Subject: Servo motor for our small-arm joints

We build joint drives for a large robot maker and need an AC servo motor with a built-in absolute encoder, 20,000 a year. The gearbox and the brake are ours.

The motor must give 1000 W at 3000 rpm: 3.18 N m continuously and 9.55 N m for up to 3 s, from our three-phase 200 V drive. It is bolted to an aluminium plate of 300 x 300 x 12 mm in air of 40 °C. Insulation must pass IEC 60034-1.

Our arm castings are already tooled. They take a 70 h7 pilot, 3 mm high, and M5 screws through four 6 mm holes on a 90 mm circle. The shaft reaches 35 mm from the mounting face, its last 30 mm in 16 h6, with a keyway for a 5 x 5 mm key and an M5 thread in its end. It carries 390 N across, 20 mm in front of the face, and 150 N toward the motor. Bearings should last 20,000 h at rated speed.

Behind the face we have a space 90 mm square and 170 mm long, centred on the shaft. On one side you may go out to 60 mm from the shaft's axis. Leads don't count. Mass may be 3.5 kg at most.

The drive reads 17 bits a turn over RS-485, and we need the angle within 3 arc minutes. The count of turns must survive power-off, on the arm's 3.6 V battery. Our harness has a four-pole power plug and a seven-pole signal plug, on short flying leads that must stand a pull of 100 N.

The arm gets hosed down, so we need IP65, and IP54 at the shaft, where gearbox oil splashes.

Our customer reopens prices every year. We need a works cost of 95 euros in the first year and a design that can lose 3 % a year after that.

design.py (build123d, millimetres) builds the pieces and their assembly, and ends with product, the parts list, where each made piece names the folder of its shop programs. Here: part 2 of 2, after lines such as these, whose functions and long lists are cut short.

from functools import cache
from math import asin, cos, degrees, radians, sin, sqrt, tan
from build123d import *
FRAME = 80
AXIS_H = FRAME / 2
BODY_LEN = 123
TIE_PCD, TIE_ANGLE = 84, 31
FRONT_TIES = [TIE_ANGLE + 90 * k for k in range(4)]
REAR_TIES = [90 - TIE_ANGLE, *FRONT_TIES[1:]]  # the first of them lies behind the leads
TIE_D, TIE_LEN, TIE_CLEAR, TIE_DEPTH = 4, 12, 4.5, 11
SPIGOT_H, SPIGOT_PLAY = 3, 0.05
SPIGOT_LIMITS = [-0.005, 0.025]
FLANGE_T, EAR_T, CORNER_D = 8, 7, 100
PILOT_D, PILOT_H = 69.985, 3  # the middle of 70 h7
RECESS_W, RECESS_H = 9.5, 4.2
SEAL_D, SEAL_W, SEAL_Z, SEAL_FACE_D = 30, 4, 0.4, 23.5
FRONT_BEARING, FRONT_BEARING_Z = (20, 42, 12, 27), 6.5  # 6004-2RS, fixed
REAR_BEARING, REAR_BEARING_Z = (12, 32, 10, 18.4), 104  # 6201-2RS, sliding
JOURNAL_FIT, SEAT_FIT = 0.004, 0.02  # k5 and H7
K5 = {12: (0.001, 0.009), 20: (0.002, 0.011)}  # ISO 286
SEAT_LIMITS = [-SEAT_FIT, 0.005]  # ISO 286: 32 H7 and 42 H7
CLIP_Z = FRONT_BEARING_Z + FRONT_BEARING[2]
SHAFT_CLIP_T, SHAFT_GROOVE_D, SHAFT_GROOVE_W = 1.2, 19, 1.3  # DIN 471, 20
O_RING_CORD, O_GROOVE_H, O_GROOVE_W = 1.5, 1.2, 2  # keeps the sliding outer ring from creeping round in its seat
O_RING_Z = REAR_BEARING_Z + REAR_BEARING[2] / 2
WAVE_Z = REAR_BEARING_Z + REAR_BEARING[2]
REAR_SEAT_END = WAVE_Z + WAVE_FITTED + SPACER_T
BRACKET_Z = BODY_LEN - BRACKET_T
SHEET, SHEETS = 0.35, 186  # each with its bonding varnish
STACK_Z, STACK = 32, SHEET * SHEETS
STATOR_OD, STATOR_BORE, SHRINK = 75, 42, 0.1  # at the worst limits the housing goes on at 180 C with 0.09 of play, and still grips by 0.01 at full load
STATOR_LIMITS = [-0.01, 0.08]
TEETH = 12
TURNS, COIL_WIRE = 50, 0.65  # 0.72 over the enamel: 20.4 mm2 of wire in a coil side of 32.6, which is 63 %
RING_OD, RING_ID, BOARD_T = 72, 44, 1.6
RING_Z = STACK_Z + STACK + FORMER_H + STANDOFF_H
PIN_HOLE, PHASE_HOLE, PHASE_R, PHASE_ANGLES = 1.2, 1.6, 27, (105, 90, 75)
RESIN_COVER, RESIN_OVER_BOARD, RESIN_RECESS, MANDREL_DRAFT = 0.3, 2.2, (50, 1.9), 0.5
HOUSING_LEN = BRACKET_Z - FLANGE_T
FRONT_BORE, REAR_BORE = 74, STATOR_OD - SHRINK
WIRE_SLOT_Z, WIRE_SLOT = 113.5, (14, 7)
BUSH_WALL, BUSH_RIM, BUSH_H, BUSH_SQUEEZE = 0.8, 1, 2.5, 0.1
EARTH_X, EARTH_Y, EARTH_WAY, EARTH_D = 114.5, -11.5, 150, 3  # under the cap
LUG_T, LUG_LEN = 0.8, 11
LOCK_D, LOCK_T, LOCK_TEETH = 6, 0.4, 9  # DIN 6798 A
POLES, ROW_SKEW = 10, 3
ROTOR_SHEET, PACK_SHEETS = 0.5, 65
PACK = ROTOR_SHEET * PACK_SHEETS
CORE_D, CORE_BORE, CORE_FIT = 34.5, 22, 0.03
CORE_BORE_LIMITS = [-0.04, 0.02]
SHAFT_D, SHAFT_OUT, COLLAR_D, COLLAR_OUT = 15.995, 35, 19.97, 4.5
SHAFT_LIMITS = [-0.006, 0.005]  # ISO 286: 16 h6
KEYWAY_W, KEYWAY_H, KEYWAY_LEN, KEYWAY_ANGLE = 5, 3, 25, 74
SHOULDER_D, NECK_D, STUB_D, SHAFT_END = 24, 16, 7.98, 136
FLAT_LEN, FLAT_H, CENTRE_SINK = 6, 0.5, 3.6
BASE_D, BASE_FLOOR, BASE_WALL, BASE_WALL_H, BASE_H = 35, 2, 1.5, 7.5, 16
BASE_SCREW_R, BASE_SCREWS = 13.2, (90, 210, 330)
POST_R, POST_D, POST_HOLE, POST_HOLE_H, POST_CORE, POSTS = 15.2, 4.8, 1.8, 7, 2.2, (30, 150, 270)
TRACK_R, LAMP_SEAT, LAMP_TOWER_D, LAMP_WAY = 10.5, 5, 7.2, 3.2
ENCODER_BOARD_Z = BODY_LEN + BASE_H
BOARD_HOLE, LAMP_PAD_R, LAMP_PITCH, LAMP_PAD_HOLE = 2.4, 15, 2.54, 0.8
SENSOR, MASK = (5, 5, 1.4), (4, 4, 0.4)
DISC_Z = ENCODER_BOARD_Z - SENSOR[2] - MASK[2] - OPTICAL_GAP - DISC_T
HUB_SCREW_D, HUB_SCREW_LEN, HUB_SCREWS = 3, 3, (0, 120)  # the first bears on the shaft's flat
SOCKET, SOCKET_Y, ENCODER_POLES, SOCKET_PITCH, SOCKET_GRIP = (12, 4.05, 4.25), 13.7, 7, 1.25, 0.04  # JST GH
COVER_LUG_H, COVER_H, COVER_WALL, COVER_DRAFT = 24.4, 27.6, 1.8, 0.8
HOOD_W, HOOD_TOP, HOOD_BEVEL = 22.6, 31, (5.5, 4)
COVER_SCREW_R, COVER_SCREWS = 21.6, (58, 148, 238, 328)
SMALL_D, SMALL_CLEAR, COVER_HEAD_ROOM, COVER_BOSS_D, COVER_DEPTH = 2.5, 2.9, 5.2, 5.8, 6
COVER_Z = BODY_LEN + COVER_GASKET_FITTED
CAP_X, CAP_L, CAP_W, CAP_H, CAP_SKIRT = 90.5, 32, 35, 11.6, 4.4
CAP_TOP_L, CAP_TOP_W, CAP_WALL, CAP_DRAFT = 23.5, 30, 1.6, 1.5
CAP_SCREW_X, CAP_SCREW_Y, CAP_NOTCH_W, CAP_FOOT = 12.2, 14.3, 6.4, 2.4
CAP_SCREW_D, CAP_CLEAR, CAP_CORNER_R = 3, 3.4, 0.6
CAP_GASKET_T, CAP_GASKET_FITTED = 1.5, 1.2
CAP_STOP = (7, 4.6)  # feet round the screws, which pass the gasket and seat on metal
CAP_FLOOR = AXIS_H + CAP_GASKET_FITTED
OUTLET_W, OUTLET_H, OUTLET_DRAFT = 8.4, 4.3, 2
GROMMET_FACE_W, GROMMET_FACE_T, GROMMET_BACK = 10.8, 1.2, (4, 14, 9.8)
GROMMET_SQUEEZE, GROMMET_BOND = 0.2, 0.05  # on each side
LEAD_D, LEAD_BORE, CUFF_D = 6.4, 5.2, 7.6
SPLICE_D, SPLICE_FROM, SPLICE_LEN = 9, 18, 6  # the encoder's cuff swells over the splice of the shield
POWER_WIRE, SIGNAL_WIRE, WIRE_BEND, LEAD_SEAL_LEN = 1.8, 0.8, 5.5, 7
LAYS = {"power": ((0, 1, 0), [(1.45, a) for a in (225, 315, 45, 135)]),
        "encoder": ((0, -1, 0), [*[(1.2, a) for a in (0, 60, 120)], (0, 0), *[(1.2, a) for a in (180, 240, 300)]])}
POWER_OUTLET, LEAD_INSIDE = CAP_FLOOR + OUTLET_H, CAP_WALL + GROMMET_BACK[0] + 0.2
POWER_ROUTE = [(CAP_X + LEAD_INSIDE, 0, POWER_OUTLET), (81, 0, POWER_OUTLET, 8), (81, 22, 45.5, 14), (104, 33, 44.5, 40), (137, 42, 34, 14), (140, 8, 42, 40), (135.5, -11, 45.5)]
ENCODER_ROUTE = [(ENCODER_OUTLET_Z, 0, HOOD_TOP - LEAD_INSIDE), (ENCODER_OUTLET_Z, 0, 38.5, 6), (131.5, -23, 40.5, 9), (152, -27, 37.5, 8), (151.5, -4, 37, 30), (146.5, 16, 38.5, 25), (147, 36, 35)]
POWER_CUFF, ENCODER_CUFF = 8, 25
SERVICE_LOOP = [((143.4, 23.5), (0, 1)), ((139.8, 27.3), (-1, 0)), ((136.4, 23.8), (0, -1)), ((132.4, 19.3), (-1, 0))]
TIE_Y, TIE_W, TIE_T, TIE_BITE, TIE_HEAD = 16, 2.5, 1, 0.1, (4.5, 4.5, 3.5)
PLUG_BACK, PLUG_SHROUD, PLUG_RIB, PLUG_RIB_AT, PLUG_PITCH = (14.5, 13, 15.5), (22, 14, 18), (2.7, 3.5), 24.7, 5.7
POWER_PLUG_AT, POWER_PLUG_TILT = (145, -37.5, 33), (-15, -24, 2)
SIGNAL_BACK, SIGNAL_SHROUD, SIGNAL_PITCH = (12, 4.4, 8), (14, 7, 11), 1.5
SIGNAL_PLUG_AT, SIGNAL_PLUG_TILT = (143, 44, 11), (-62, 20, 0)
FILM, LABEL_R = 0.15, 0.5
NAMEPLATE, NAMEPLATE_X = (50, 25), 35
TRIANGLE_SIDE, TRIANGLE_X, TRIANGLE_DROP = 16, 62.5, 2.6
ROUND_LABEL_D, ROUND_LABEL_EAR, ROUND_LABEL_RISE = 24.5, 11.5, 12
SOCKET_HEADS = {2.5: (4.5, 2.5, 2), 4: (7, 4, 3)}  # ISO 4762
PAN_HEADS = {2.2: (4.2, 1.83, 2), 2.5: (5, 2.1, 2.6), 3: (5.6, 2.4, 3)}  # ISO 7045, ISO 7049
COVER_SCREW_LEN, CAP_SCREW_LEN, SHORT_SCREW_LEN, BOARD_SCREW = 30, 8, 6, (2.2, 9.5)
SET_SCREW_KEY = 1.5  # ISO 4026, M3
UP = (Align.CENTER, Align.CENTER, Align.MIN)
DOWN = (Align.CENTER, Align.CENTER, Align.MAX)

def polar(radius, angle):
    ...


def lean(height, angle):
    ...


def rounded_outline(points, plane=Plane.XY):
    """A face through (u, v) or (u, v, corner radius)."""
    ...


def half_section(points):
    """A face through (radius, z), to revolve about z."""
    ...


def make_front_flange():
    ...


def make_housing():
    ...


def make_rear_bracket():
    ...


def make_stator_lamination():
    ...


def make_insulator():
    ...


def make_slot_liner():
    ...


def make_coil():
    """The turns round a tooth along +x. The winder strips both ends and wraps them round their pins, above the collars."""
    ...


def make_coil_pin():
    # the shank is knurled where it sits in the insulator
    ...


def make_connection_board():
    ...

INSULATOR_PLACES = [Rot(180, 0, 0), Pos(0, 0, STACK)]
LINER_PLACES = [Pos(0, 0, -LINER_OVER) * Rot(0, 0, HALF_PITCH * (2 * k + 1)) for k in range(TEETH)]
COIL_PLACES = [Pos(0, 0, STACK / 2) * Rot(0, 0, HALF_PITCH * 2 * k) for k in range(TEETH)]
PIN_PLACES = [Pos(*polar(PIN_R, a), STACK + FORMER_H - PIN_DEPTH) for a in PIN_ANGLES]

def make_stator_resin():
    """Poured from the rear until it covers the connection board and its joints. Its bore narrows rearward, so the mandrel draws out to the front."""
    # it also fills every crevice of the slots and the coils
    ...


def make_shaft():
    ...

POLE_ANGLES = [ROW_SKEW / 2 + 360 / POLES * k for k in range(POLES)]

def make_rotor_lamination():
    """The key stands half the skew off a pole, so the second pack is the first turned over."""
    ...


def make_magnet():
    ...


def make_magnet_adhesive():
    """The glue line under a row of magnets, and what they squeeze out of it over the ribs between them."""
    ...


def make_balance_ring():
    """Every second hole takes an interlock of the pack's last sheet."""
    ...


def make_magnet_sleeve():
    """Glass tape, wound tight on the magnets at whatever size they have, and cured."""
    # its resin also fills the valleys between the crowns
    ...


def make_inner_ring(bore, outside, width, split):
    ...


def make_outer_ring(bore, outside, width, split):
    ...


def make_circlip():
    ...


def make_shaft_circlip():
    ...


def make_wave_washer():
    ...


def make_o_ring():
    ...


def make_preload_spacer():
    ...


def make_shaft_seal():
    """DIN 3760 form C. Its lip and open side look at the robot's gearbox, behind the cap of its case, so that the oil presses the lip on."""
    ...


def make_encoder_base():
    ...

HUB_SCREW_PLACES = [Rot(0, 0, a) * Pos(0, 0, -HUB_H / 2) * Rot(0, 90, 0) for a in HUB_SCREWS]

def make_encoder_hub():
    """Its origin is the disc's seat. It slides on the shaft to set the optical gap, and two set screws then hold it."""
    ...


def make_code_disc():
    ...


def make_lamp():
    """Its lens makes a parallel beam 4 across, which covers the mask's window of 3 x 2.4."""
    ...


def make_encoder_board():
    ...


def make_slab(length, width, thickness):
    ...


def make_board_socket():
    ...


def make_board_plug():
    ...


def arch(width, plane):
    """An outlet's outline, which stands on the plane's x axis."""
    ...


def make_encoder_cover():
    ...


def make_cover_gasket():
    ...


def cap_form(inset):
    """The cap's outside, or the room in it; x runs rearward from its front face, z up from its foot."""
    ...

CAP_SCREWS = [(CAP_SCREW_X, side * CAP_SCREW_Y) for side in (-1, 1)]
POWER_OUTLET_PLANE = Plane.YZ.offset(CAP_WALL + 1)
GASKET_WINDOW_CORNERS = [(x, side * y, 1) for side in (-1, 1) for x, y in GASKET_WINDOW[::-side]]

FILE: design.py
def make_power_cap():
    with BuildPart() as cap:
        add(cap_form(0))
        add(cap_form(CAP_WALL), mode=Mode.SUBTRACT)
        with BuildSketch():
            with Locations(*CAP_SCREWS):
                SlotOverall(*CAP_STOP)
        extrude(amount=-CAP_GASKET_FITTED, taper=CAP_DRAFT)
        with Locations(*[(x, y, CAP_FOOT) for x, y in CAP_SCREWS]):
            Cone(CAP_CLEAR / 2 - 0.05, CAP_CLEAR / 2 + 0.05, CAP_FOOT + CAP_GASKET_FITTED, align=DOWN, mode=Mode.SUBTRACT)
        extrude(arch(OUTLET_W, POWER_OUTLET_PLANE), amount=CAP_WALL + 2, dir=(-1, 0, 0), mode=Mode.SUBTRACT)
    return cap.part


def make_cap_gasket():
    with BuildPart() as gasket:
        with BuildSketch():
            RectangleRounded(CAP_L, CAP_W, CAP_CORNER_R, align=(Align.MIN, Align.CENTER))
            add(rounded_outline(GASKET_WINDOW_CORNERS), mode=Mode.SUBTRACT)
            with Locations(*CAP_SCREWS):
                SlotOverall(*CAP_STOP, mode=Mode.SUBTRACT)
        extrude(amount=CAP_GASKET_T)
    return gasket.part


GROMMET_BORE = Plane.YZ * Pos(0, OUTLET_H)


def make_grommet():
    """Bonded on its sleeve, with a flange on each side of the wall; its flat foot keeps the lead from turning. x runs inward from the wall's outer face."""
    thick, width, height = GROMMET_BACK
    with BuildPart() as grommet:
        extrude(arch(GROMMET_FACE_W, Plane.YZ), amount=GROMMET_FACE_T, dir=(-1, 0, 0))
        extrude(arch(OUTLET_W + 2 * GROMMET_SQUEEZE, Plane.YZ), amount=CAP_WALL, dir=(1, 0, 0))
        extrude(rounded_outline([(-width / 2, 0), (width / 2, 0), (width / 2, height, 3), (-width / 2, height, 3)], Plane.YZ.offset(CAP_WALL)), amount=thick, dir=(1, 0, 0))
        with Locations(GROMMET_BORE):
            Hole(LEAD_D / 2 + GROMMET_BOND)
    return grommet.part


def make_slot_bush():
    """Keeps the phase wires off the edges of the housing's slot."""
    def oval(grown):
        return [size + 2 * grown for size in WIRE_SLOT]

    with BuildPart() as bush:
        with BuildSketch():
            SlotOverall(*oval(BUSH_RIM))
        extrude(amount=BUSH_RIM)
        with BuildSketch():
            SlotOverall(*oval(BUSH_SQUEEZE))
        extrude(amount=-BUSH_H)
        chamfer(bush.edges().group_by(Axis.Z)[0], 0.3)
        with BuildSketch():
            SlotOverall(*oval(-BUSH_WALL))
        extrude(amount=BUSH_H, both=True, mode=Mode.SUBTRACT)
        fillet(bush.faces().sort_by(Axis.Z)[-1].inner_wires()[0].edges(), 0.5)
    return bush.part


# ======== Labels
def make_nameplate():
    with BuildPart() as label:
        with BuildSketch():
            RectangleRounded(*NAMEPLATE, LABEL_R)
        extrude(amount=FILM)
    return label.part


TRIANGLE_CORNERS = [(*polar(TRIANGLE_SIDE / sqrt(3), a), 1) for a in (90, 210, 330)]


def make_warning_label():
    with BuildPart() as label:
        extrude(rounded_outline(TRIANGLE_CORNERS), amount=FILM)
    return label.part


def make_impact_label():
    with BuildPart() as label:
        with BuildSketch():
            Circle(ROUND_LABEL_D / 2)
            with Locations((0, ROUND_LABEL_RISE)):
                Circle(ROUND_LABEL_EAR / 2)
        extrude(amount=FILM)
    return label.part


# ======== Leads
@cache
def lead_path(name):
    """The middle line of a sleeve: straights and bends along its route."""
    route = {"power": POWER_ROUTE, "encoder": ENCODER_ROUTE}[name]
    corners, edges = [Vector(p[:3]) for p in route], []
    here = corners[0]
    for before, corner, after, radius in zip(corners, corners[1:], corners[2:], (p[3] for p in route[1:-1])):
        way_in, way_out = (corner - before).normalized(), (after - corner).normalized()
        reach = lean(radius, way_in.get_angle(way_out) / 2)
        edges += [Edge.make_line(here, corner - way_in * reach), Edge.make_tangent_arc(corner - way_in * reach, way_in, corner + way_out * reach)]
        here = corner + way_out * reach
    return Wire([*edges, Edge.make_line(here, corners[-1])])


def make_tube(path, outside, bore):
    with BuildPart() as tube:
        with BuildSketch(Plane(path @ 0, z_dir=path % 0)):
            Circle(outside / 2)
            Circle(bore / 2, mode=Mode.SUBTRACT)
        sweep(path=path)
    return tube.part


def lead_end(name, start, end=0):
    """The part of a sleeve's middle line between two distances from its outer end."""
    path = lead_path(name)
    return path.trim(1 - start / path.length, 1 - end / path.length)


def make_power_cuff():
    return make_tube(lead_end("power", POWER_CUFF), CUFF_D, LEAD_D)


def make_encoder_cuff():
    with BuildPart() as cuff:
        add(make_tube(lead_end("encoder", ENCODER_CUFF), CUFF_D, LEAD_D))
        add(make_tube(lead_end("encoder", SPLICE_FROM, SPLICE_FROM - SPLICE_LEN), SPLICE_D, (CUFF_D + LEAD_D) / 2))
    return cuff.part


def make_lead_seal(name, wire):
    """Sealant round the wires in a sleeve's inner end: it keeps water out and passes a pull on to the grommet."""
    with BuildPart() as seal:
        Cylinder(LEAD_BORE / 2, LEAD_SEAL_LEN, align=UP)
        with Locations(*[polar(*lay) for lay in LAYS[name][1]]):
            Hole(wire / 2)
    return seal.part


def make_cable_tie(*sleeves):
    """Drawn tight round sleeves, each given as its x and its diameter; the head lies at the last."""
    x, last = sleeves[-1]
    with BuildSketch() as bundle:
        for at, diameter in sleeves:
            with Locations((at, 0)):
                Circle(diameter / 2 - TIE_BITE)
        if len(sleeves) > 1:
            (a, ra), (b, rb) = ((at, diameter / 2 - TIE_BITE) for at, diameter in sleeves)
            u, v = polar(1, 90 + degrees(asin((rb - ra) / (b - a))))
            Polygon((a + ra * u, -ra * v), (b + rb * u, -rb * v), (b + rb * u, rb * v), (a + ra * u, ra * v), align=None)
    with BuildPart() as tie:
        with BuildSketch():
            add(bundle.sketch)
            offset(amount=TIE_T)
        extrude(amount=TIE_W / 2, both=True)
        with Locations((x, TIE_BITE - last / 2 - TIE_HEAD[2] / 2, 0)):
            Box(TIE_HEAD[0], TIE_HEAD[2], TIE_HEAD[1] if len(sleeves) > 1 else TIE_W)
        extrude(bundle.sketch, amount=TIE_HEAD[1], both=True, mode=Mode.SUBTRACT)
    return tie.part


def make_power_plug():
    """Its origin is the middle of the face where the wires go in; the mouth looks down."""
    length = PLUG_BACK[2] + PLUG_SHROUD[2]
    with BuildPart() as plug:
        Box(*PLUG_BACK, align=DOWN)
        with Locations((0, 0, -PLUG_BACK[2])):
            Box(*PLUG_SHROUD, align=DOWN)
        with Locations((0, 0, -PLUG_RIB_AT)):
            Box(PLUG_SHROUD[0], PLUG_SHROUD[1] + 2 * PLUG_RIB[0], PLUG_RIB[1], align=DOWN)
        chamfer(plug.edges().filter_by(Axis.Z), 0.4)
        # a sunken panel on each face, and the windows that the mate's latches catch in
        with Locations(*[(0, side * PLUG_SHROUD[1] / 2, -PLUG_BACK[2] - 2) for side in (-1, 1)]):
            Box(PLUG_BACK[0], 0.6, 6, align=DOWN, mode=Mode.SUBTRACT)
        with Locations(*[(0, side * PLUG_BACK[1] / 2, -z) for side in (-1, 1) for z in (6, 11)]):
            Box(PLUG_BACK[0] - 3, 0.8, 1.6, align=DOWN, mode=Mode.SUBTRACT)
        with Locations((0, 0, 1.5 - PLUG_RIB_AT)):
            Box(PLUG_SHROUD[0], 5, 3, align=UP, mode=Mode.SUBTRACT)
        with Locations((0, 0, -length)):
            Box(PLUG_SHROUD[0] - 2.4, PLUG_SHROUD[1] - 2.4, PLUG_SHROUD[2] - 1.5, align=UP, mode=Mode.SUBTRACT)
        with GridLocations(PLUG_PITCH, PLUG_PITCH, 2, 2):
            Box(4.2, 4.2, 4, align=DOWN, mode=Mode.SUBTRACT)
            with Locations((0, 0, -PLUG_BACK[2])):
                Box(0.8, 3.2, 11, align=DOWN)
    return plug.part


def make_signal_plug():
    length = SIGNAL_BACK[2] + SIGNAL_SHROUD[2]
    with BuildPart() as plug:
        Box(*SIGNAL_BACK, align=DOWN)
        with Locations((0, 0, -SIGNAL_BACK[2])):
            Box(*SIGNAL_SHROUD, align=DOWN)
        with Locations((0, 0, -length)):
            Box(SIGNAL_SHROUD[0] - 2, SIGNAL_SHROUD[1] - 2, SIGNAL_SHROUD[2] - 1.5, align=UP, mode=Mode.SUBTRACT)
        # the latch's lever
        back = -SIGNAL_SHROUD[1] / 2
        extrude(rounded_outline([(back + 0.5, 3 - length), (back - 1, 3 - length), (back - 3.2, -7), (back - 3.2, -5), (back - 2, -5), (back - 2, -7), (back + 0.5, 7 - length)], Plane.YZ), amount=2.5, both=True)
        with GridLocations(SIGNAL_PITCH, 0, ENCODER_POLES, 1):
            Box(1.1, 2, 3, align=DOWN, mode=Mode.SUBTRACT)
            with Locations((0, 0, -SIGNAL_BACK[2])):
                Box(0.5, 0.5, 7, align=DOWN)
    return plug.part


def make_earth_lug():
    with BuildPart() as lug:
        with BuildSketch():
            Circle(2.8)
            Rectangle(LUG_LEN - 4, 3, align=(Align.MIN, Align.CENTER))
            Circle(EARTH_D / 2 + 0.1, mode=Mode.SUBTRACT)
        extrude(amount=LUG_T)
        with BuildSketch(Plane.YZ.offset(LUG_LEN)):
            with Locations((0, 1.6)):
                Circle(1.55)
                Circle(POWER_WIRE / 2, mode=Mode.SUBTRACT)
        extrude(amount=-5)
    return lug.part


# ======== Screws
def make_lock_washer():
    with BuildPart() as washer:
        with BuildSketch():
            Circle(LOCK_D / 2)
            Circle(EARTH_D / 2 + 0.1, mode=Mode.SUBTRACT)
            with PolarLocations(LOCK_D / 2, LOCK_TEETH):
                Rectangle(1.5, 0.5, mode=Mode.SUBTRACT)
        extrude(amount=LOCK_T)
    return washer.part


def make_socket_screw(d, length):
    head, height, key = SOCKET_HEADS[d]
    with BuildPart() as screw:
        revolve(half_section([(0, -length), (0.39 * d, -length), (d / 2, 0.12 * d - length), (d / 2, 0), (head / 2, 0), (head / 2, 0.9 * height), (0.45 * head, height), (0, height)]), Axis.Z)
        with BuildSketch(Plane.XY.offset(height)):
            RegularPolygon(key / 2, 6, major_radius=False)
        extrude(amount=-0.55 * height, mode=Mode.SUBTRACT)
    return screw.part


def make_set_screw(d, length):
    with BuildPart() as screw:
        revolve(half_section([(0, -length), (0.39 * d, -length), (d / 2, 0.12 * d - length), (d / 2, 0), (0, 0)]), Axis.Z)
        with BuildSketch():
            RegularPolygon(SET_SCREW_KEY / 2, 6, major_radius=False)
        extrude(amount=-0.4 * length, mode=Mode.SUBTRACT)
    return screw.part


def make_pan_screw(d, length, point=False):
    head, height, cross = PAN_HEADS[d]
    tip = [(0.1 * d, -length), (d / 2, 0.8 * d - length)] if point else [(0.39 * d, -length), (d / 2, 0.12 * d - length)]
    with BuildPart() as screw:
        revolve(half_section([(0, -length), *tip, (d / 2, 0), (head / 2, 0), (head / 2, height, 0.5 * height), (0, height)]), Axis.Z)
        with BuildSketch(Plane.XY.offset(height)):
            Rectangle(cross, 0.22 * d)
            Rectangle(0.22 * d, cross)
        extrude(amount=-0.55 * height, mode=Mode.SUBTRACT)
    return screw.part


# ======== Places
MOTOR = Plane((0, 0, AXIS_H), x_dir=(0, 1, 0), z_dir=(1, 0, 0)).location
ROTOR = MOTOR * Rot(0, 0, KEYWAY_ANGLE)
STATOR = MOTOR * Pos(0, 0, STACK_Z)
LEADS = Pos(0, 0, AXIS_H)
CAP = LEADS * Pos(CAP_X, 0, CAP_FLOOR)
EARTH = LEADS * Pos(EARTH_X, EARTH_Y, AXIS_H) * Rot(0, 0, EARTH_WAY)
HUB = ROTOR * Pos(0, 0, DISC_Z)
POWER_PLUG = LEADS * Pos(POWER_PLUG_AT) * Rot(*POWER_PLUG_TILT)
SIGNAL_PLUG = LEADS * Pos(SIGNAL_PLUG_AT) * Rot(*SIGNAL_PLUG_TILT)
BOARD_SOCKET = MOTOR * Pos(0, SOCKET_Y, ENCODER_BOARD_Z + BOARD_T)
FLIP = Rot(180, 0, 0)


def on_axis(z, radius=0, angle=0):
    return MOTOR * Pos(*polar(radius, angle), z)


def lead_start(name):
    return Plane(lead_path(name) @ 0, x_dir=LAYS[name][0], z_dir=lead_path(name) % 0).location


# ======== Wires
def point(place, at, way):
    """A point of a wire and its direction there, given in a piece's coordinates."""
    here = (place * Pos(*at)).position
    return ["frame", list(here), list(((place * Pos(*(Vector(at) + Vector(way)))).position - here).normalized())]


def through_sleeve(name, wire, steps=24):
    """Points of one of a sleeve's wires, from end to end."""
    path, across, points = lead_path(name), Vector(LAYS[name][0]), []
    for k in range(steps + 1):
        at, way = path @ (k / steps), path % (k / steps)
        across = (across - way * across.dot(way)).normalized()
        u, v = polar(*LAYS[name][1][wire])
        points.append(point(LEADS, tuple(at + across * u + way.cross(across) * v), tuple(way)))
    return points


def phase_start(angle):
    """From the connection board, out of the resin and up through the housing's slot."""
    y, height = polar(PHASE_R, angle)
    joint, inward = RING_Z + BOARD_T, -0.04 * y
    bend = [point(LEADS, (joint + RESIN_OVER_BOARD + WIRE_BEND * s, y + inward * WIRE_BEND * (1 - c), height + WIRE_BEND * (1 - c)), (c, inward * s, s))
            for c, s in (polar(1, a) for a in (0, 45, 90))]
    return [point(LEADS, (joint, y, height), (1, 0, 0)), *bend, point(LEADS, (WIRE_SLOT_Z + 1, 0.45 * y, AXIS_H - 1), (-0.12, inward, 1)),
            point(LEADS, (WIRE_SLOT_Z - 6.5, 0.3 * y, POWER_OUTLET + 1 - 0.1 * y), (-1, 0, 0))]


def power_wire(start, wire, cavity, rise, colour):
    x, y = (side * PLUG_PITCH / 2 for side in cavity)
    return {"d": POWER_WIRE, "finish": colour, "through": [
        *start, *through_sleeve("power", wire),
        point(LEADS, rise, (0.1, -1, -0.25)), point(POWER_PLUG, (x, y, 1), (0, 0, -1)), point(POWER_PLUG, (x, y, -4), (0, 0, -1))]}


def signal_wire(pole, colour):
    across = pole - (ENCODER_POLES - 1) / 2
    return {"d": SIGNAL_WIRE, "finish": colour, "through": [
        point(BOARD_SOCKET, (across * SOCKET_PITCH, SOCKET[1] / 2 + 2, SOCKET[2] / 2), (0, 1, 0)),
        *[point(LEADS, (x, across * SIGNAL_WIRE * 1.1, height), (way[0], 0, way[1])) for (x, height), way in SERVICE_LOOP], *through_sleeve("encoder", pole),
        point(LEADS, (146 + across * 0.6, 47 + pole % 2, 24), (0, 0.2, -1)), point(SIGNAL_PLUG, (across * SIGNAL_PITCH, 0, 0.5), (0, 0, -1)),
        point(SIGNAL_PLUG, (across * SIGNAL_PITCH, 0, -3), (0, 0, -1))]}


def lamp_wire(side, colour):
    y = side * LAMP_PITCH / 2
    return {"d": 0.6, "finish": colour, "through": [
        point(MOTOR, (TRACK_R + 0.25, y, BODY_LEN + LAMP_SEAT - 2.2), (1, 0, 0)), point(MOTOR, (LAMP_PAD_R, y, BODY_LEN + LAMP_SEAT + 1), (0, 0, 1)),
        point(MOTOR, (LAMP_PAD_R, y, ENCODER_BOARD_Z), (0, 0, 1))]}


if __name__ == "__main__":
    stator_lamination, rotor_lamination, magnet = make_stator_lamination(), make_rotor_lamination(), make_magnet()
    adhesive, balance_ring, tie_screw = make_magnet_adhesive(), make_balance_ring(), make_socket_screw(TIE_D, TIE_LEN)
    cover_screw, cap_screw, small_screw = make_socket_screw(SMALL_D, COVER_SCREW_LEN), make_pan_screw(CAP_SCREW_D, CAP_SCREW_LEN), make_pan_screw(SMALL_D, SHORT_SCREW_LEN)
    board_screw, hub_screw, grommet = make_pan_screw(*BOARD_SCREW, point=True), make_set_screw(HUB_SCREW_D, HUB_SCREW_LEN), make_grommet()
    packs = [Pos(0, 0, STACK_Z + PACK) * turn for turn in (FLIP, Rot())]
    cuff_middle = lead_end("power", POWER_CUFF)
    power_at_tie, encoder_at_tie = (min((lead_path(name) @ (k / 400) for k in range(240, 400)), key=lambda p: abs(p.Y - TIE_Y)) for name in ("power", "encoder"))
    power_at_tie.Y = encoder_at_tie.Y = TIE_Y
    bundle = Plane(power_at_tie, x_dir=encoder_at_tie - power_at_tie, z_dir=(0, -1, 0)).location

    assembly = Compound(children=[
        MOTOR * make_front_flange(),  # Front flange-1
        on_axis(FLANGE_T) * make_housing(),  # Housing-1
        on_axis(BRACKET_Z) * make_rear_bracket(),  # Rear bracket-1
        *[on_axis(RECESS_H, TIE_PCD / 2, a) * FLIP * tie_screw for a in FRONT_TIES],  # Frame screw
        *[on_axis(BODY_LEN, TIE_PCD / 2, a) * tie_screw for a in REAR_TIES],  # Frame screw
        *[STATOR * Pos(0, 0, k * SHEET) * stator_lamination for k in range(SHEETS)],  # Stator lamination
        *[STATOR * place * make_insulator() for place in INSULATOR_PLACES],  # Insulator
        *[STATOR * place * make_slot_liner() for place in LINER_PLACES],  # Slot liner
        *[STATOR * place * make_coil() for place in COIL_PLACES],  # Coil
        *[STATOR * place * make_coil_pin() for place in PIN_PLACES],  # Coil pin
        STATOR * make_stator_resin(),  # Stator resin-1
        on_axis(RING_Z) * make_connection_board(),  # Connection board-1
        ROTOR * make_shaft(),  # Shaft-1
        *[ROTOR * pack * Pos(0, 0, k * ROTOR_SHEET) * rotor_lamination for pack in packs for k in range(PACK_SHEETS)],  # Rotor lamination
        *[ROTOR * pack * adhesive for pack in packs],  # Magnet adhesive
        *[ROTOR * pack * Rot(0, 0, a) * magnet for pack in packs for a in POLE_ANGLES],  # Magnet
        *[ROTOR * pack * Pos(0, 0, PACK) * balance_ring for pack in packs],  # Balance ring
        ROTOR * Pos(0, 0, STACK_Z) * make_magnet_sleeve(),  # Magnet sleeve-1
        on_axis(FRONT_BEARING_Z) * make_inner_ring(*FRONT_BEARING),  # Front bearing inner ring-1
        on_axis(FRONT_BEARING_Z) * make_outer_ring(*FRONT_BEARING),  # Front bearing outer ring-1
        on_axis(REAR_BEARING_Z) * make_inner_ring(*REAR_BEARING),  # Rear bearing inner ring-1
        on_axis(REAR_BEARING_Z) * make_outer_ring(*REAR_BEARING),  # Rear bearing outer ring-1
        on_axis(CLIP_Z) * make_circlip(),  # Circlip-1
        on_axis(FRONT_BEARING_Z - SHAFT_CLIP_T) * make_shaft_circlip(),  # Shaft circlip-1
        on_axis(WAVE_Z) * make_wave_washer(),  # Wave washer-1
        on_axis(REAR_SEAT_END) * FLIP * make_preload_spacer(),  # Preload spacer-1
        on_axis(O_RING_Z) * make_o_ring(),  # Creep ring-1
        on_axis(SEAL_Z) * make_shaft_seal(),  # Shaft seal-1
        EARTH * make_earth_lug(),  # Earth lug-1
        EARTH * Pos(0, 0, LUG_T) * make_lock_washer(),  # Toothed lock washer-1
        EARTH * Pos(0, 0, LUG_T + LOCK_T) * make_pan_screw(EARTH_D, SHORT_SCREW_LEN),  # Earth screw-1
        on_axis(BODY_LEN) * make_encoder_base(),  # Encoder base-1
        *[on_axis(BODY_LEN + BASE_FLOOR, BASE_SCREW_R, a) * small_screw for a in BASE_SCREWS],  # Base screw
        on_axis(BODY_LEN + LAMP_SEAT, TRACK_R) * make_lamp(),  # Encoder lamp-1
        HUB * make_encoder_hub(),  # Encoder hub-1
        HUB * make_code_disc(),  # Code disc-1
        *[HUB * place * Pos(0, 0, STUB_D / 2 - flat + HUB_SCREW_LEN) * hub_screw for place, flat in zip(HUB_SCREW_PLACES, (FLAT_H, 0))],  # Hub screw
        on_axis(ENCODER_BOARD_Z) * make_encoder_board(),  # Encoder board-1
        on_axis(ENCODER_BOARD_Z, TRACK_R) * FLIP * make_slab(*SENSOR),  # Photo sensor-1
        on_axis(ENCODER_BOARD_Z - SENSOR[2], TRACK_R) * FLIP * make_slab(*MASK),  # Mask-1
        *[on_axis(ENCODER_BOARD_Z + BOARD_T, POST_R, a) * board_screw for a in POSTS],  # Board screw
        BOARD_SOCKET * make_board_socket(),  # Board socket-1
        BOARD_SOCKET * make_board_plug(),  # Board plug-1
        on_axis(BODY_LEN) * make_cover_gasket(),  # Cover gasket-1
        on_axis(COVER_Z) * make_encoder_cover(),  # Encoder cover-1
        *[on_axis(COVER_Z + COVER_LUG_H, COVER_SCREW_R, a) * cover_screw for a in COVER_SCREWS],  # Cover screw
        LEADS * Pos(WIRE_SLOT_Z, 0, AXIS_H) * Rot(0, 0, 90) * make_slot_bush(),  # Slot bush-1
        LEADS * Pos(CAP_X, 0, AXIS_H) * make_cap_gasket(),  # Cap gasket-1
        CAP * make_power_cap(),  # Power cap-1
        *[CAP * Pos(x, y, CAP_FOOT) * cap_screw for x, y in CAP_SCREWS],  # Cap screw
        CAP * Pos(lean(OUTLET_H, CAP_DRAFT), 0, 0) * grommet,  # Grommet-1
        on_axis(COVER_Z, HOOD_TOP - lean(OUTLET_H, COVER_DRAFT) - (COVER_WALL - CAP_WALL) / 2, 90) * Rot(0, 0, -90) * grommet,  # Grommet-2
        LEADS * make_tube(lead_path("power"), LEAD_D, LEAD_BORE),  # Power sleeve-1
        LEADS * make_tube(lead_path("encoder"), LEAD_D, LEAD_BORE),  # Encoder sleeve-1
        LEADS * lead_start("power") * make_lead_seal("power", POWER_WIRE),  # Power lead seal-1
        LEADS * lead_start("encoder") * make_lead_seal("encoder", SIGNAL_WIRE),  # Encoder lead seal-1
        LEADS * make_power_cuff(),  # Power cuff-1
        LEADS * make_encoder_cuff(),  # Encoder cuff-1
        LEADS * Plane(cuff_middle @ 0.5, x_dir=(cuff_middle % 0.5).cross(Vector(-1, 0, 0.4)), z_dir=cuff_middle % 0.5).location * make_cable_tie((0, CUFF_D)),  # Cuff tie-1
        LEADS * bundle * make_cable_tie((0, LEAD_D), ((encoder_at_tie - power_at_tie).length, CUFF_D)),  # Cable tie-1
        POWER_PLUG * make_power_plug(),  # Power plug-1
        SIGNAL_PLUG * make_signal_plug(),  # Encoder plug-1
        LEADS * Pos(NAMEPLATE_X, FRAME / 2, 0) * Rot(-90, 0, 0) * make_nameplate(),  # Nameplate-1
        LEADS * Pos(TRIANGLE_X, -FRAME / 2, -TRIANGLE_DROP) * Rot(90, 0, 0) * make_warning_label(),  # Warning label-1
        on_axis(COVER_Z + COVER_H) * make_impact_label(),  # Impact label-1
    ])

    def copies(name, count, first=1):
        return [f"{name}-{k}" for k in range(first, count + 1)]

    def put(names, way, travel):
        return {"put": [names] if isinstance(names, str) else names, "from": way, "travel": travel}

    def stacked(name, way):
        return {"group": name, "steps": [{"put": stacks[name][:1]}, *[put(sheet, way, 2) for sheet in stacks[name][1:]]]}

    FRONT, REAR, ABOVE = [-1, 0, 0], [1, 0, 0], [0, 0, 1]
    stator_sheets, rotor_sheets = copies("Stator lamination", SHEETS), copies("Rotor lamination", 2 * PACK_SHEETS)
    adhesives, outward = copies("Magnet adhesive", 2), [[0, *polar(1, KEYWAY_ANGLE + side * a)] for side in (-1, 1) for a in POLE_ANGLES]
    stacks = {"stator pack": stator_sheets, "front pack": rotor_sheets[:PACK_SHEETS], "rear pack": rotor_sheets[PACK_SHEETS:]}
    magnets, coils, pins, liners = copies("Magnet", 2 * POLES), copies("Coil", TEETH), copies("Coil pin", 2 * TEETH), copies("Slot liner", TEETH)

    product = {
        "name": "AC servo motor for a robot arm joint, 80 mm frame, 1000 W",
        "yearly": 20000,
        "part_of": "robot arm",
        "pieces": {
            "Front flange": {"folder": "front_flange", "material": "aluminium A380", "finish": "aluminium"},
            "Housing": {"folder": "housing", "material": "aluminium 6063-T6", "finish": "anodised aluminium"},
            "Rear bracket": {"folder": "rear_bracket", "material": "aluminium A380", "finish": "aluminium"},
            "Shaft": {"folder": "shaft", "material": "steel C45", "finish": "steel"},
            "Stator lamination": {"folder": "stator_lamination", "material": "electrical steel M270-35A", "finish": "steel"},
            "Rotor lamination": {"folder": "rotor_lamination", "material": "electrical steel M400-50A", "finish": "steel"},
            "Insulator": {"folder": "insulator", "material": "PBT-GF30 V0", "finish": "black plastic"},
            "Connection board": {"folder": "connection_board", "material": "FR4", "finish": "green plastic"},
            "Balance ring": {"folder": "balance_ring", "material": "brass C260", "finish": "brass"},
            "Preload spacer": {"folder": "preload_spacer", "material": "PA6-GF30", "finish": "white plastic"},
            "Encoder base": {"folder": "encoder_base", "material": "PPS-GF40", "finish": "black plastic"},
            "Encoder hub": {"folder": "encoder_hub", "material": "aluminium 6061-T6", "finish": "aluminium"},
            "Encoder board": {"folder": "encoder_board", "material": "FR4", "finish": "green plastic"},
            "Encoder cover": {"folder": "encoder_cover", "material": "PBT-GF30 V0", "finish": "black plastic"},
            "Power cap": {"folder": "power_cap", "material": "PBT-GF30 V0", "finish": "black plastic"},
            "Cover gasket": {"folder": "cover_gasket", "material": "silicone", "finish": "#d8d4bc rubber"},
            "Cap gasket": {"folder": "cap_gasket", "material": "silicone", "finish": "#e6e0c4 rubber"},
            # the nitrile of grommets and bush is the hydrogenated grade, for 150 C
            "Grommet": {"folder": "grommet", "material": "rubber NBR", "finish": "black rubber"},
            "Slot bush": {"folder": "slot_bush", "material": "rubber NBR", "finish": "black rubber"},
            "Nameplate": {"folder": "nameplate", "material": "PET", "finish": "white plastic"},
            "Warning label": {"folder": "warning_label", "material": "PET", "finish": "#e8d030 plastic"},
            "Impact label": {"folder": "impact_label", "material": "PET", "finish": "white plastic"},
            "Coil": {"bought": f"enamelled copper winding wire {COIL_WIRE}, grade 2, 200 C, {TURNS} turns, ends stripped", "material": "copper", "finish": "copper", "grams": 23.8},
            "Slot liner": {"bought": "slot insulation tape, DMD polyester laminate 0.25 x 67, class F, creased as it is pushed in", "material": "PET", "finish": "white plastic", "grams": 0.7,
                           "flexible": True},
            "Coil pin": {"bought": "tinned brass terminal pin 1 x 8, with collar and knurl", "material": "brass", "finish": "tin", "grams": 0.05},
            "Stator resin": {"bought": "epoxy potting resin, class F", "material": "epoxy", "finish": "clear", "grams": 85},
            "Magnet": {"bought": "NdFeB arc magnet N48SH, 11 x 3 x 32.5, nickel plated", "material": "NdFeB", "finish": "nickel", "grams": 7.3},
            "Magnet adhesive": {"bought": "epoxy resin for bonding magnets, heat-curing, 180 C, with spacer beads of 0.05, 0.4 ml", "material": "epoxy", "finish": "grey plastic", "grams": 0.5},
            "Magnet sleeve": {"bought": "resin-impregnated glass banding tape 0.1 x 10, class H, two layers", "material": "glass fibre", "finish": "#d8d0a0 plastic", "grams": 3},
            "Front bearing inner ring": {"bought": "BEARING 6004"},
            "Front bearing outer ring": {"bought": "BEARING 6004"},
            "Rear bearing inner ring": {"bought": "BEARING 6201"},
            "Rear bearing outer ring": {"bought": "BEARING 6201"},
            "Circlip": {"bought": "bevelled internal circlip 42 x 1.57, 15 degrees, takes up 0.24 of end play", "material": "spring steel", "finish": "blackened steel", "grams": 4.8, "flexible": True},
            "Shaft circlip": {"bought": "external circlip DIN 471 20 x 1.2", "material": "spring steel", "finish": "blackened steel", "grams": 1.3, "flexible": True},
            "Wave washer": {"bought": "bearing preload wave washer 31.6 x 25.2 x 0.4, one turn of 1800 MPa flat wire with a gap, 3.4 free, 90 N at 1.5", "material": "spring steel",
                            "finish": "blackened steel", "grams": 0.9, "flexible": True},
            "Creep ring": {"bought": "ORING 32x1.5", "material": "rubber FKM"},
            "Shaft seal": {"bought": "radial shaft seal 20 x 30 x 4, FKM, rubber-covered case with cap", "material": "rubber FKM", "finish": "#ddd6a8 rubber", "inside": "black rubber", "grams": 3},
            "Earth lug": {"bought": "crimp ring terminal M3, 0.75 mm2", "material": "copper", "finish": "tin", "grams": 0.5},
            "Toothed lock washer": {"bought": "toothed lock washer DIN 6798 A 3.2", "material": "spring steel", "finish": "zinc steel", "grams": 0.05},
            "Encoder lamp": {"bought": "point-source infrared LED with collimating lens, TO-46, 850 nm, 20 mA, beam 4 across within 2 degrees, 125 C", "material": "glass", "finish": "nickel", "grams": 0.3},
            "Code disc": {"bought": "chrome-on-glass code disc 25 x 10.3 x 1, three nonius tracks and two half-turn tracks", "material": "glass", "finish": "clear", "grams": 1},
            "Photo sensor": {"bought": "photodiode array for nonius encoders, differential outputs, optoQFN24 5 x 5, 3.3 V, 125 C", "material": "epoxy", "finish": "black plastic", "grams": 0.1},
            "Mask": {"bought": "chrome-on-glass reticle 4 x 4 x 0.4", "material": "glass", "finish": "chrome", "grams": 0.02},
            "Board socket": {"bought": "JST GH header SM07B-GHS-TB, 7 poles", "material": "PA6", "finish": "white plastic", "grams": 0.3},
            "Board plug": {"bought": "JST GH plug GHR-07V-S, 7 poles, keyed, latching", "material": "PBT", "finish": "white plastic", "grams": 0.2},
            "Power sleeve": {"bought": "cable sleeving 6.4 x 0.6, 138 long", "material": "rubber CR", "finish": "black rubber", "grams": 2.6},
            "Encoder sleeve": {"bought": "cable sleeving 6.4 x 0.6, 112 long", "material": "rubber CR", "finish": "black rubber", "grams": 1.8},
            "Power lead seal": {"bought": "polyurethane potting compound, 0.1 ml", "material": "polyurethane", "finish": "black rubber", "grams": 0.1},
            "Encoder lead seal": {"bought": "polyurethane potting compound, 0.15 ml", "material": "polyurethane", "finish": "black rubber", "grams": 0.15},
            "Power cuff": {"bought": "adhesive-lined heat-shrink tube 9.5, 8 long", "material": "rubber CR", "finish": "black rubber", "grams": 0.2},
            "Encoder cuff": {"bought": "adhesive-lined heat-shrink tube 9.5, 25 long", "material": "rubber CR", "finish": "black rubber", "grams": 0.5},
            "Cuff tie": {"bought": "cable tie 2.5 x 100, black", "material": "PA6", "finish": "black plastic", "grams": 0.1, "flexible": True},
            "Cable tie": {"bought": "cable tie 2.5 x 100, black", "material": "PA6", "finish": "black plastic", "grams": 0.2, "flexible": True},
            "Power plug": {"bought": "latching power plug, 4 poles at 5.7, 600 V 30 A, keyed, crimped tabs", "material": "PBT", "finish": "black plastic", "grams": 8},
            "Encoder plug": {"bought": "latching signal plug, 7 poles at 1.5, 50 V 1 A, keyed", "material": "PA6", "finish": "black plastic", "grams": 1.5},
            "Frame screw": {"bought": "ISO4762 M4x12", "finish": "blackened steel"},
            "Cover screw": {"bought": "ISO4762 M2.5x30", "finish": "blackened steel"},
            "Cap screw": {"bought": "ISO7045 M3x8", "finish": "blackened steel"},
            "Hub screw": {"bought": "ISO4026 M3x3", "finish": "blackened steel"},
            "Earth screw": {"bought": "ISO7045 M3x6"},
            "Base screw": {"bought": "ISO7045 M2.5x6"},
            "Board screw": {"bought": "TAPPING 2.2x9.5"},
        },
        # the limits of the fits and of the standard faces, from their sizes as drawn
        "tolerances": {
            "Shaft": {"features": [
                *[{"at": [-(bore + JOURNAL_FIT) / 2, 0, z + width / 2], "size": [round(limit - JOURNAL_FIT, 3) for limit in K5[bore]]}
                  for (bore, _, width, _), z in ((FRONT_BEARING, FRONT_BEARING_Z), (REAR_BEARING, REAR_BEARING_Z))],
                {"at": [-(CORE_BORE + CORE_FIT) / 2, 0, STACK_Z + PACK], "size": "js6"},
                {"at": [-SHAFT_D / 2, 0, -SHAFT_OUT / 2], "size": SHAFT_LIMITS}]},
            "Front flange": {"features": [
                {"at": [-(FRONT_BEARING[1] + SEAT_FIT) / 2, 0, FRONT_BEARING_Z + FRONT_BEARING[2] / 2], "size": SEAT_LIMITS},
                {"at": [-PILOT_D / 2, 0, -PILOT_H / 2], "size": "js7"},
                {"at": [-(FRONT_BORE - SPIGOT_PLAY) / 2, 0, FLANGE_T + SPIGOT_H / 2], "size": SPIGOT_LIMITS}]},
            "Rear bracket": {"features": [
                *[{"at": [-(REAR_BEARING[1] + SEAT_FIT) / 2, 0, O_RING_Z - BRACKET_Z + side * O_GROOVE_W], "size": SEAT_LIMITS} for side in (-1, 1)],
                {"at": [-(REAR_BORE - SPIGOT_PLAY) / 2, 0, -SPIGOT_H / 2], "size": SPIGOT_LIMITS}]},
            "Rotor lamination": {"features": [{"at": [-CORE_BORE / 2, 0, ROTOR_SHEET / 2], "size": CORE_BORE_LIMITS}]},
            "Stator lamination": {"features": [{"at": [-STATOR_OD / 2, 0, SHEET / 2], "size": STATOR_LIMITS}]},
            "Housing": {"features": [{"at": [-REAR_BORE / 2, 0, HOUSING_LEN / 2], "size": "JS6"}]},
        },
        "bodies": {
            "frame": ["Housing-1"],
            "rotor": ["Shaft-1", *rotor_sheets, *adhesives, *magnets, *copies("Balance ring", 2), "Magnet sleeve-1", "Front bearing inner ring-1", "Rear bearing inner ring-1",
                      "Shaft circlip-1", "Encoder hub-1", "Code disc-1", *copies("Hub screw", 2)],
        },
        "joins": [
            *[[sheet, "Housing-1", "press"] for sheet in stator_sheets],
            *[[sheet, "Shaft-1", "press"] for sheet in rotor_sheets],
            *[[sheet, following, "glue" if pack == "stator pack" else "press"] for pack, sheets in stacks.items() for sheet, following in zip(sheets, sheets[1:])],
            *[[ring, "Shaft-1", "press"] for ring in (*copies("Balance ring", 2), "Front bearing inner ring-1", "Rear bearing inner ring-1")],
            *[[name, rotor_sheets[PACK_SHEETS // 2 + k * PACK_SHEETS], "glue"] for k, name in enumerate(adhesives)],
            *[[name, adhesives[k // POLES], "glue"] for k, name in enumerate(magnets)],
            *[["Magnet sleeve-1", name, "glue"] for name in magnets],
            *[[ring, stacks[pack][-1], "glue"] for ring, pack in zip(copies("Balance ring", 2), ("front pack", "rear pack"))],
            *[[coil, insulator, "tie"] for coil in coils for insulator in copies("Insulator", 2)],
            *[[pin, "Insulator-2", "press"] for pin in pins],
            *[[pin, coils[k // 2], "solder"] for k, pin in enumerate(pins)],
            *[[pin, "Connection board-1", "solder"] for pin in pins],
            ["Stator resin-1", "Housing-1", "glue"],
            ["Front bearing outer ring-1", "Front flange-1", "glue"],
            # the O-ring only drags on this ring, which the wave washer can still slide
            ["Rear bearing outer ring-1", "Creep ring-1", "press"],
            ["Shaft seal-1", "Front flange-1", "press"],
            ["Slot bush-1", "Housing-1", "press"],
            ["Encoder lamp-1", "Encoder base-1", "glue"],
            ["Code disc-1", "Encoder hub-1", "glue"],
            ["Photo sensor-1", "Encoder board-1", "solder"],
            ["Mask-1", "Photo sensor-1", "glue"],
            ["Board socket-1", "Encoder board-1", "solder"],
            ["Board plug-1", "Board socket-1", "press"],
            # each bond is 135 mm2, and bears 250 N
            ["Power sleeve-1", "Grommet-1", "glue"],
            ["Encoder sleeve-1", "Grommet-2", "glue"],
            ["Power lead seal-1", "Power sleeve-1", "glue"],
            ["Encoder lead seal-1", "Encoder sleeve-1", "glue"],
            ["Power cuff-1", "Power sleeve-1", "glue"],
            ["Encoder cuff-1", "Encoder sleeve-1", "glue"],
            ["Cuff tie-1", "Power cuff-1", "tie"],
            ["Cable tie-1", "Encoder cuff-1", "tie"],
            ["Cable tie-1", "Power sleeve-1", "tie"],
            ["Nameplate-1", "Housing-1", "glue"],
            ["Warning label-1", "Housing-1", "glue"],
            ["Impact label-1", "Encoder cover-1", "glue"],
        ],
        "joints": [{"name": "shaft", "type": "hinge", "on": "frame", "moves": "rotor", "at": [0, 0, AXIS_H], "axis": [1, 0, 0]}],
        # A phase is two pairs of neighbouring coils in parallel, in star: 0.41 ohm cold. With the magnets at 120 C (1.21 T), and after skew,
        # saturation and drag, 6.1 A give 3.18 N m and 19.5 A give 9.55 N m, which takes 135 V at 3000 rpm; cold, it induces 180 V at 5000 rpm.
        # At the rating it loses 64 W in the copper, 19 W in the iron and 11 W by friction: on a plate of 300 x 300 x 12 in air of 40 C
        # the frame reaches 105 C and the class F winding 120 C
        "drives": [{"joint": "shaft", "by": ["Coil-1", "Magnet-1"], "rated": 3.18, "peak": 9.55, "speed": 18000, "brake": False}],
        # Rails, all from the robot's controller, which holds the fuses and the overload guard, and whose stop circuit cuts the first:
        #   U, V, W, 200 V three-phase, 6.1 A rated and 20 A peak for 3 s (28 A crest): power plug of 30 A, red, white and black ETFE wire of 0.75 mm2 for 150 C, connection board, pins, coils
        #   earth: power plug, green-yellow wire, lug on the housing under the cap
        #   5 V, 0.1 A, and 3.6 V, 0.05 mA from the robot's battery: encoder plug, encoder lead, encoder board; the board feeds lamp and sensor
        #   position, and an alarm from the encoder board's thermometer: RS-485 pair in the encoder lead, to the drive's feedback input
        "cables": [
            *[power_wire(phase_start(a), *rest) for a, rest in zip(PHASE_ANGLES, (
                (0, (-1, 1), (136, -26.5, 47), "#c8203a rubber"), (1, (-1, -1), (134, -26, 47), "white rubber"), (2, (1, 1), (137, -25, 44.5), "black rubber")))],
            power_wire([point(EARTH, (LUG_LEN, 0, 1.6), (1, 0, 0))], 3, (1, -1), (139, -23, 45.5), "#a8cc50 rubber"),
            *[signal_wire(pole, f"{colour} rubber") for pole, colour in enumerate(("white", "black", "#b8b8d8", "white", "grey", "white", "black"))],
            lamp_wire(1, "red rubber"), lamp_wire(-1, "black rubber"),
        ],
        # The phase wires are soldered on before the potting, and drawn through slot, bush and sleeve; the cuffs are shrunk on
        # Screws in metal that have no toothed washer take threadlocker, and the housing's two joint faces take liquid sealant
        "order": [
            # The dies blank each sheet onto the last, so the cores leave the presses as three packs: the stator's choke ring is heated and
            # cures the strip's bonding varnish (class H) over each whole face, and the rotor's presses the interlocks home
            stacked("stator pack", REAR), stacked("front pack", FRONT), stacked("rear pack", REAR),
            {"group": "stator", "steps": [
                {"put": ["@stator pack"]}, put(liners, REAR, 70), put("Insulator-1", FRONT, 10), put("Insulator-2", REAR, 10), put(pins, REAR, 10),
                {"put": coils, "in_place": "wound"}, put("Connection board-1", REAR, 10)]},
            # The housing stands front down on a mandrel, whose foot seals the front bore with an O-ring; the cap's two threads are plugged,
            # and the resin is poured in from the rear to just under the wires' slot
            {"put": ["Housing-1"]}, put("@stator", REAR, 100), {"put": ["Stator resin-1"], "in_place": "poured"},
            {"group": "rotor", "steps": [
                {"put": ["Shaft-1"]}, put("Balance ring-1", REAR, 110), put("@front pack", REAR, 110), put("@rear pack", REAR, 75),
                *[{"put": [name], "in_place": "poured"} for name in adhesives], *[put(name, way, 5) for name, way in zip(magnets, outward)],
                put("Balance ring-2", REAR, 45), {"put": ["Magnet sleeve-1"], "in_place": "wound"},
                put(["Rear bearing inner ring-1", "Rear bearing outer ring-1"], REAR, 35)]},
            {"group": "front end", "steps": [
                {"put": ["Front flange-1"]}, put(["Front bearing inner ring-1", "Front bearing outer ring-1"], REAR, 20), put("Circlip-1", REAR, 10), put("@rotor", REAR, 60),
                put("Shaft circlip-1", FRONT, 44)]},
            put("@front end", FRONT, 130), put(copies("Frame screw", 4), FRONT, 20),
            {"group": "rear end", "steps": [
                {"put": ["Rear bracket-1"]}, put("Preload spacer-1", FRONT, 16), put("Wave washer-1", FRONT, 16), put("Creep ring-1", FRONT, 10)]},
            put("@rear end", REAR, 35), put(copies("Frame screw", 8, first=5), REAR, 22),
            {"group": "encoder base", "steps": [{"put": ["Encoder base-1"]}, put("Encoder lamp-1", REAR, 15)]},
            put("@encoder base", REAR, 16), put(copies("Base screw", 3), REAR, 22),
            # a gauge on the base's posts, set to the measured height of this motor's mask, holds the hub for the optical gap while its screws are tightened
            put("Encoder hub-1", REAR, 15), *[put(name, [0, *polar(1, KEYWAY_ANGLE + a)], 15) for name, a in zip(copies("Hub screw", 2), HUB_SCREWS)],
            # the disc is laid on UV adhesive and, with the shaft turning in its own bearings, pushed under a microscope until its tracks
            # run true within 0.003 (1 arc minute); only then is it cured
            put("Code disc-1", REAR, 5),
            # the mask is bonded under a microscope, within 0.01 of its place from the board's two dowel holes
            {"group": "board", "steps": [{"put": ["Encoder board-1"]}, put("Photo sensor-1", FRONT, 5), put("Mask-1", FRONT, 5), put("Board socket-1", REAR, 5)]},
            # with the board on its dowels, a turn against a reference encoder stores the tracks' phases and the error that is left;
            # then direct current locks the rotor, and that angle is stored as zero
            put("@board", REAR, 5), put(copies("Board screw", 3), REAR, 15), put("Cover gasket-1", REAR, 25),
            # the lead is plugged in and its slack laid in the open; the cover then slides over the grommet, and comes off without the lead
            {"group": "encoder lead", "steps": [
                {"put": ["Grommet-2"]}, {"put": ["Encoder sleeve-1"], "in_place": "threaded"}, {"put": ["Encoder lead seal-1"], "in_place": "poured"},
                {"put": ["Encoder cuff-1"], "in_place": "threaded"}]},
            put("Board plug-1", ABOVE, 8), put("@encoder lead", ABOVE, 15), put("Encoder cover-1", REAR, 30), put(copies("Cover screw", 4), REAR, 36),
            put("Slot bush-1", ABOVE, 6), put("Cap gasket-1", ABOVE, 5), put("Earth lug-1", ABOVE, 5), put("Toothed lock washer-1", ABOVE, 5), put("Earth screw-1", ABOVE, 10),
            {"group": "power lead", "steps": [
                {"put": ["Grommet-1"]}, {"put": ["Power sleeve-1"], "in_place": "threaded"}, {"put": ["Power lead seal-1"], "in_place": "poured"},
                {"put": ["Power cuff-1"], "in_place": "threaded"}, {"put": ["Cuff tie-1"], "in_place": "tied"}]},
            put("@power lead", ABOVE, 15), put("Power cap-1", ABOVE, 15), put(copies("Cap screw", 2), ABOVE, 20), put("Shaft seal-1", FRONT, 42),
            {"put": ["Cable tie-1"], "in_place": "tied"}, put("Power plug-1", [0, -1, 0], 20), put("Encoder plug-1", [0, 1, 0], 20),
            put("Nameplate-1", [0, 1, 0], 5), put("Warning label-1", [0, -1, 0], 5), put("Impact label-1", REAR, 5),
        ],
        "show": [{"move": {"shaft": 180}, "seconds": 1}, {"move": {"shaft": -90}, "seconds": 1.2}, {"move": {"shaft": 1080}, "seconds": 3, "steady": True},
                 {"move": {"shaft": 1170}, "seconds": 0.8}],
        "spec": {"grams": 3000, "volts": 200, "watts": 1000, "mates": [["Front flange-1", "PCD 90"], ["Shaft-1", "M5"]],
                 "loads": [{"on": "Shaft-1", "newtons": 390, "way": [0, 0, -1], "at": [-20, 0, AXIS_H]}, {"on": "Shaft-1", "newtons": 150, "way": [1, 0, 0], "at": [-SHAFT_OUT, 0, AXIS_H]},
                           {"joint": "shaft", "newton_metres": 9.55}]},
    }
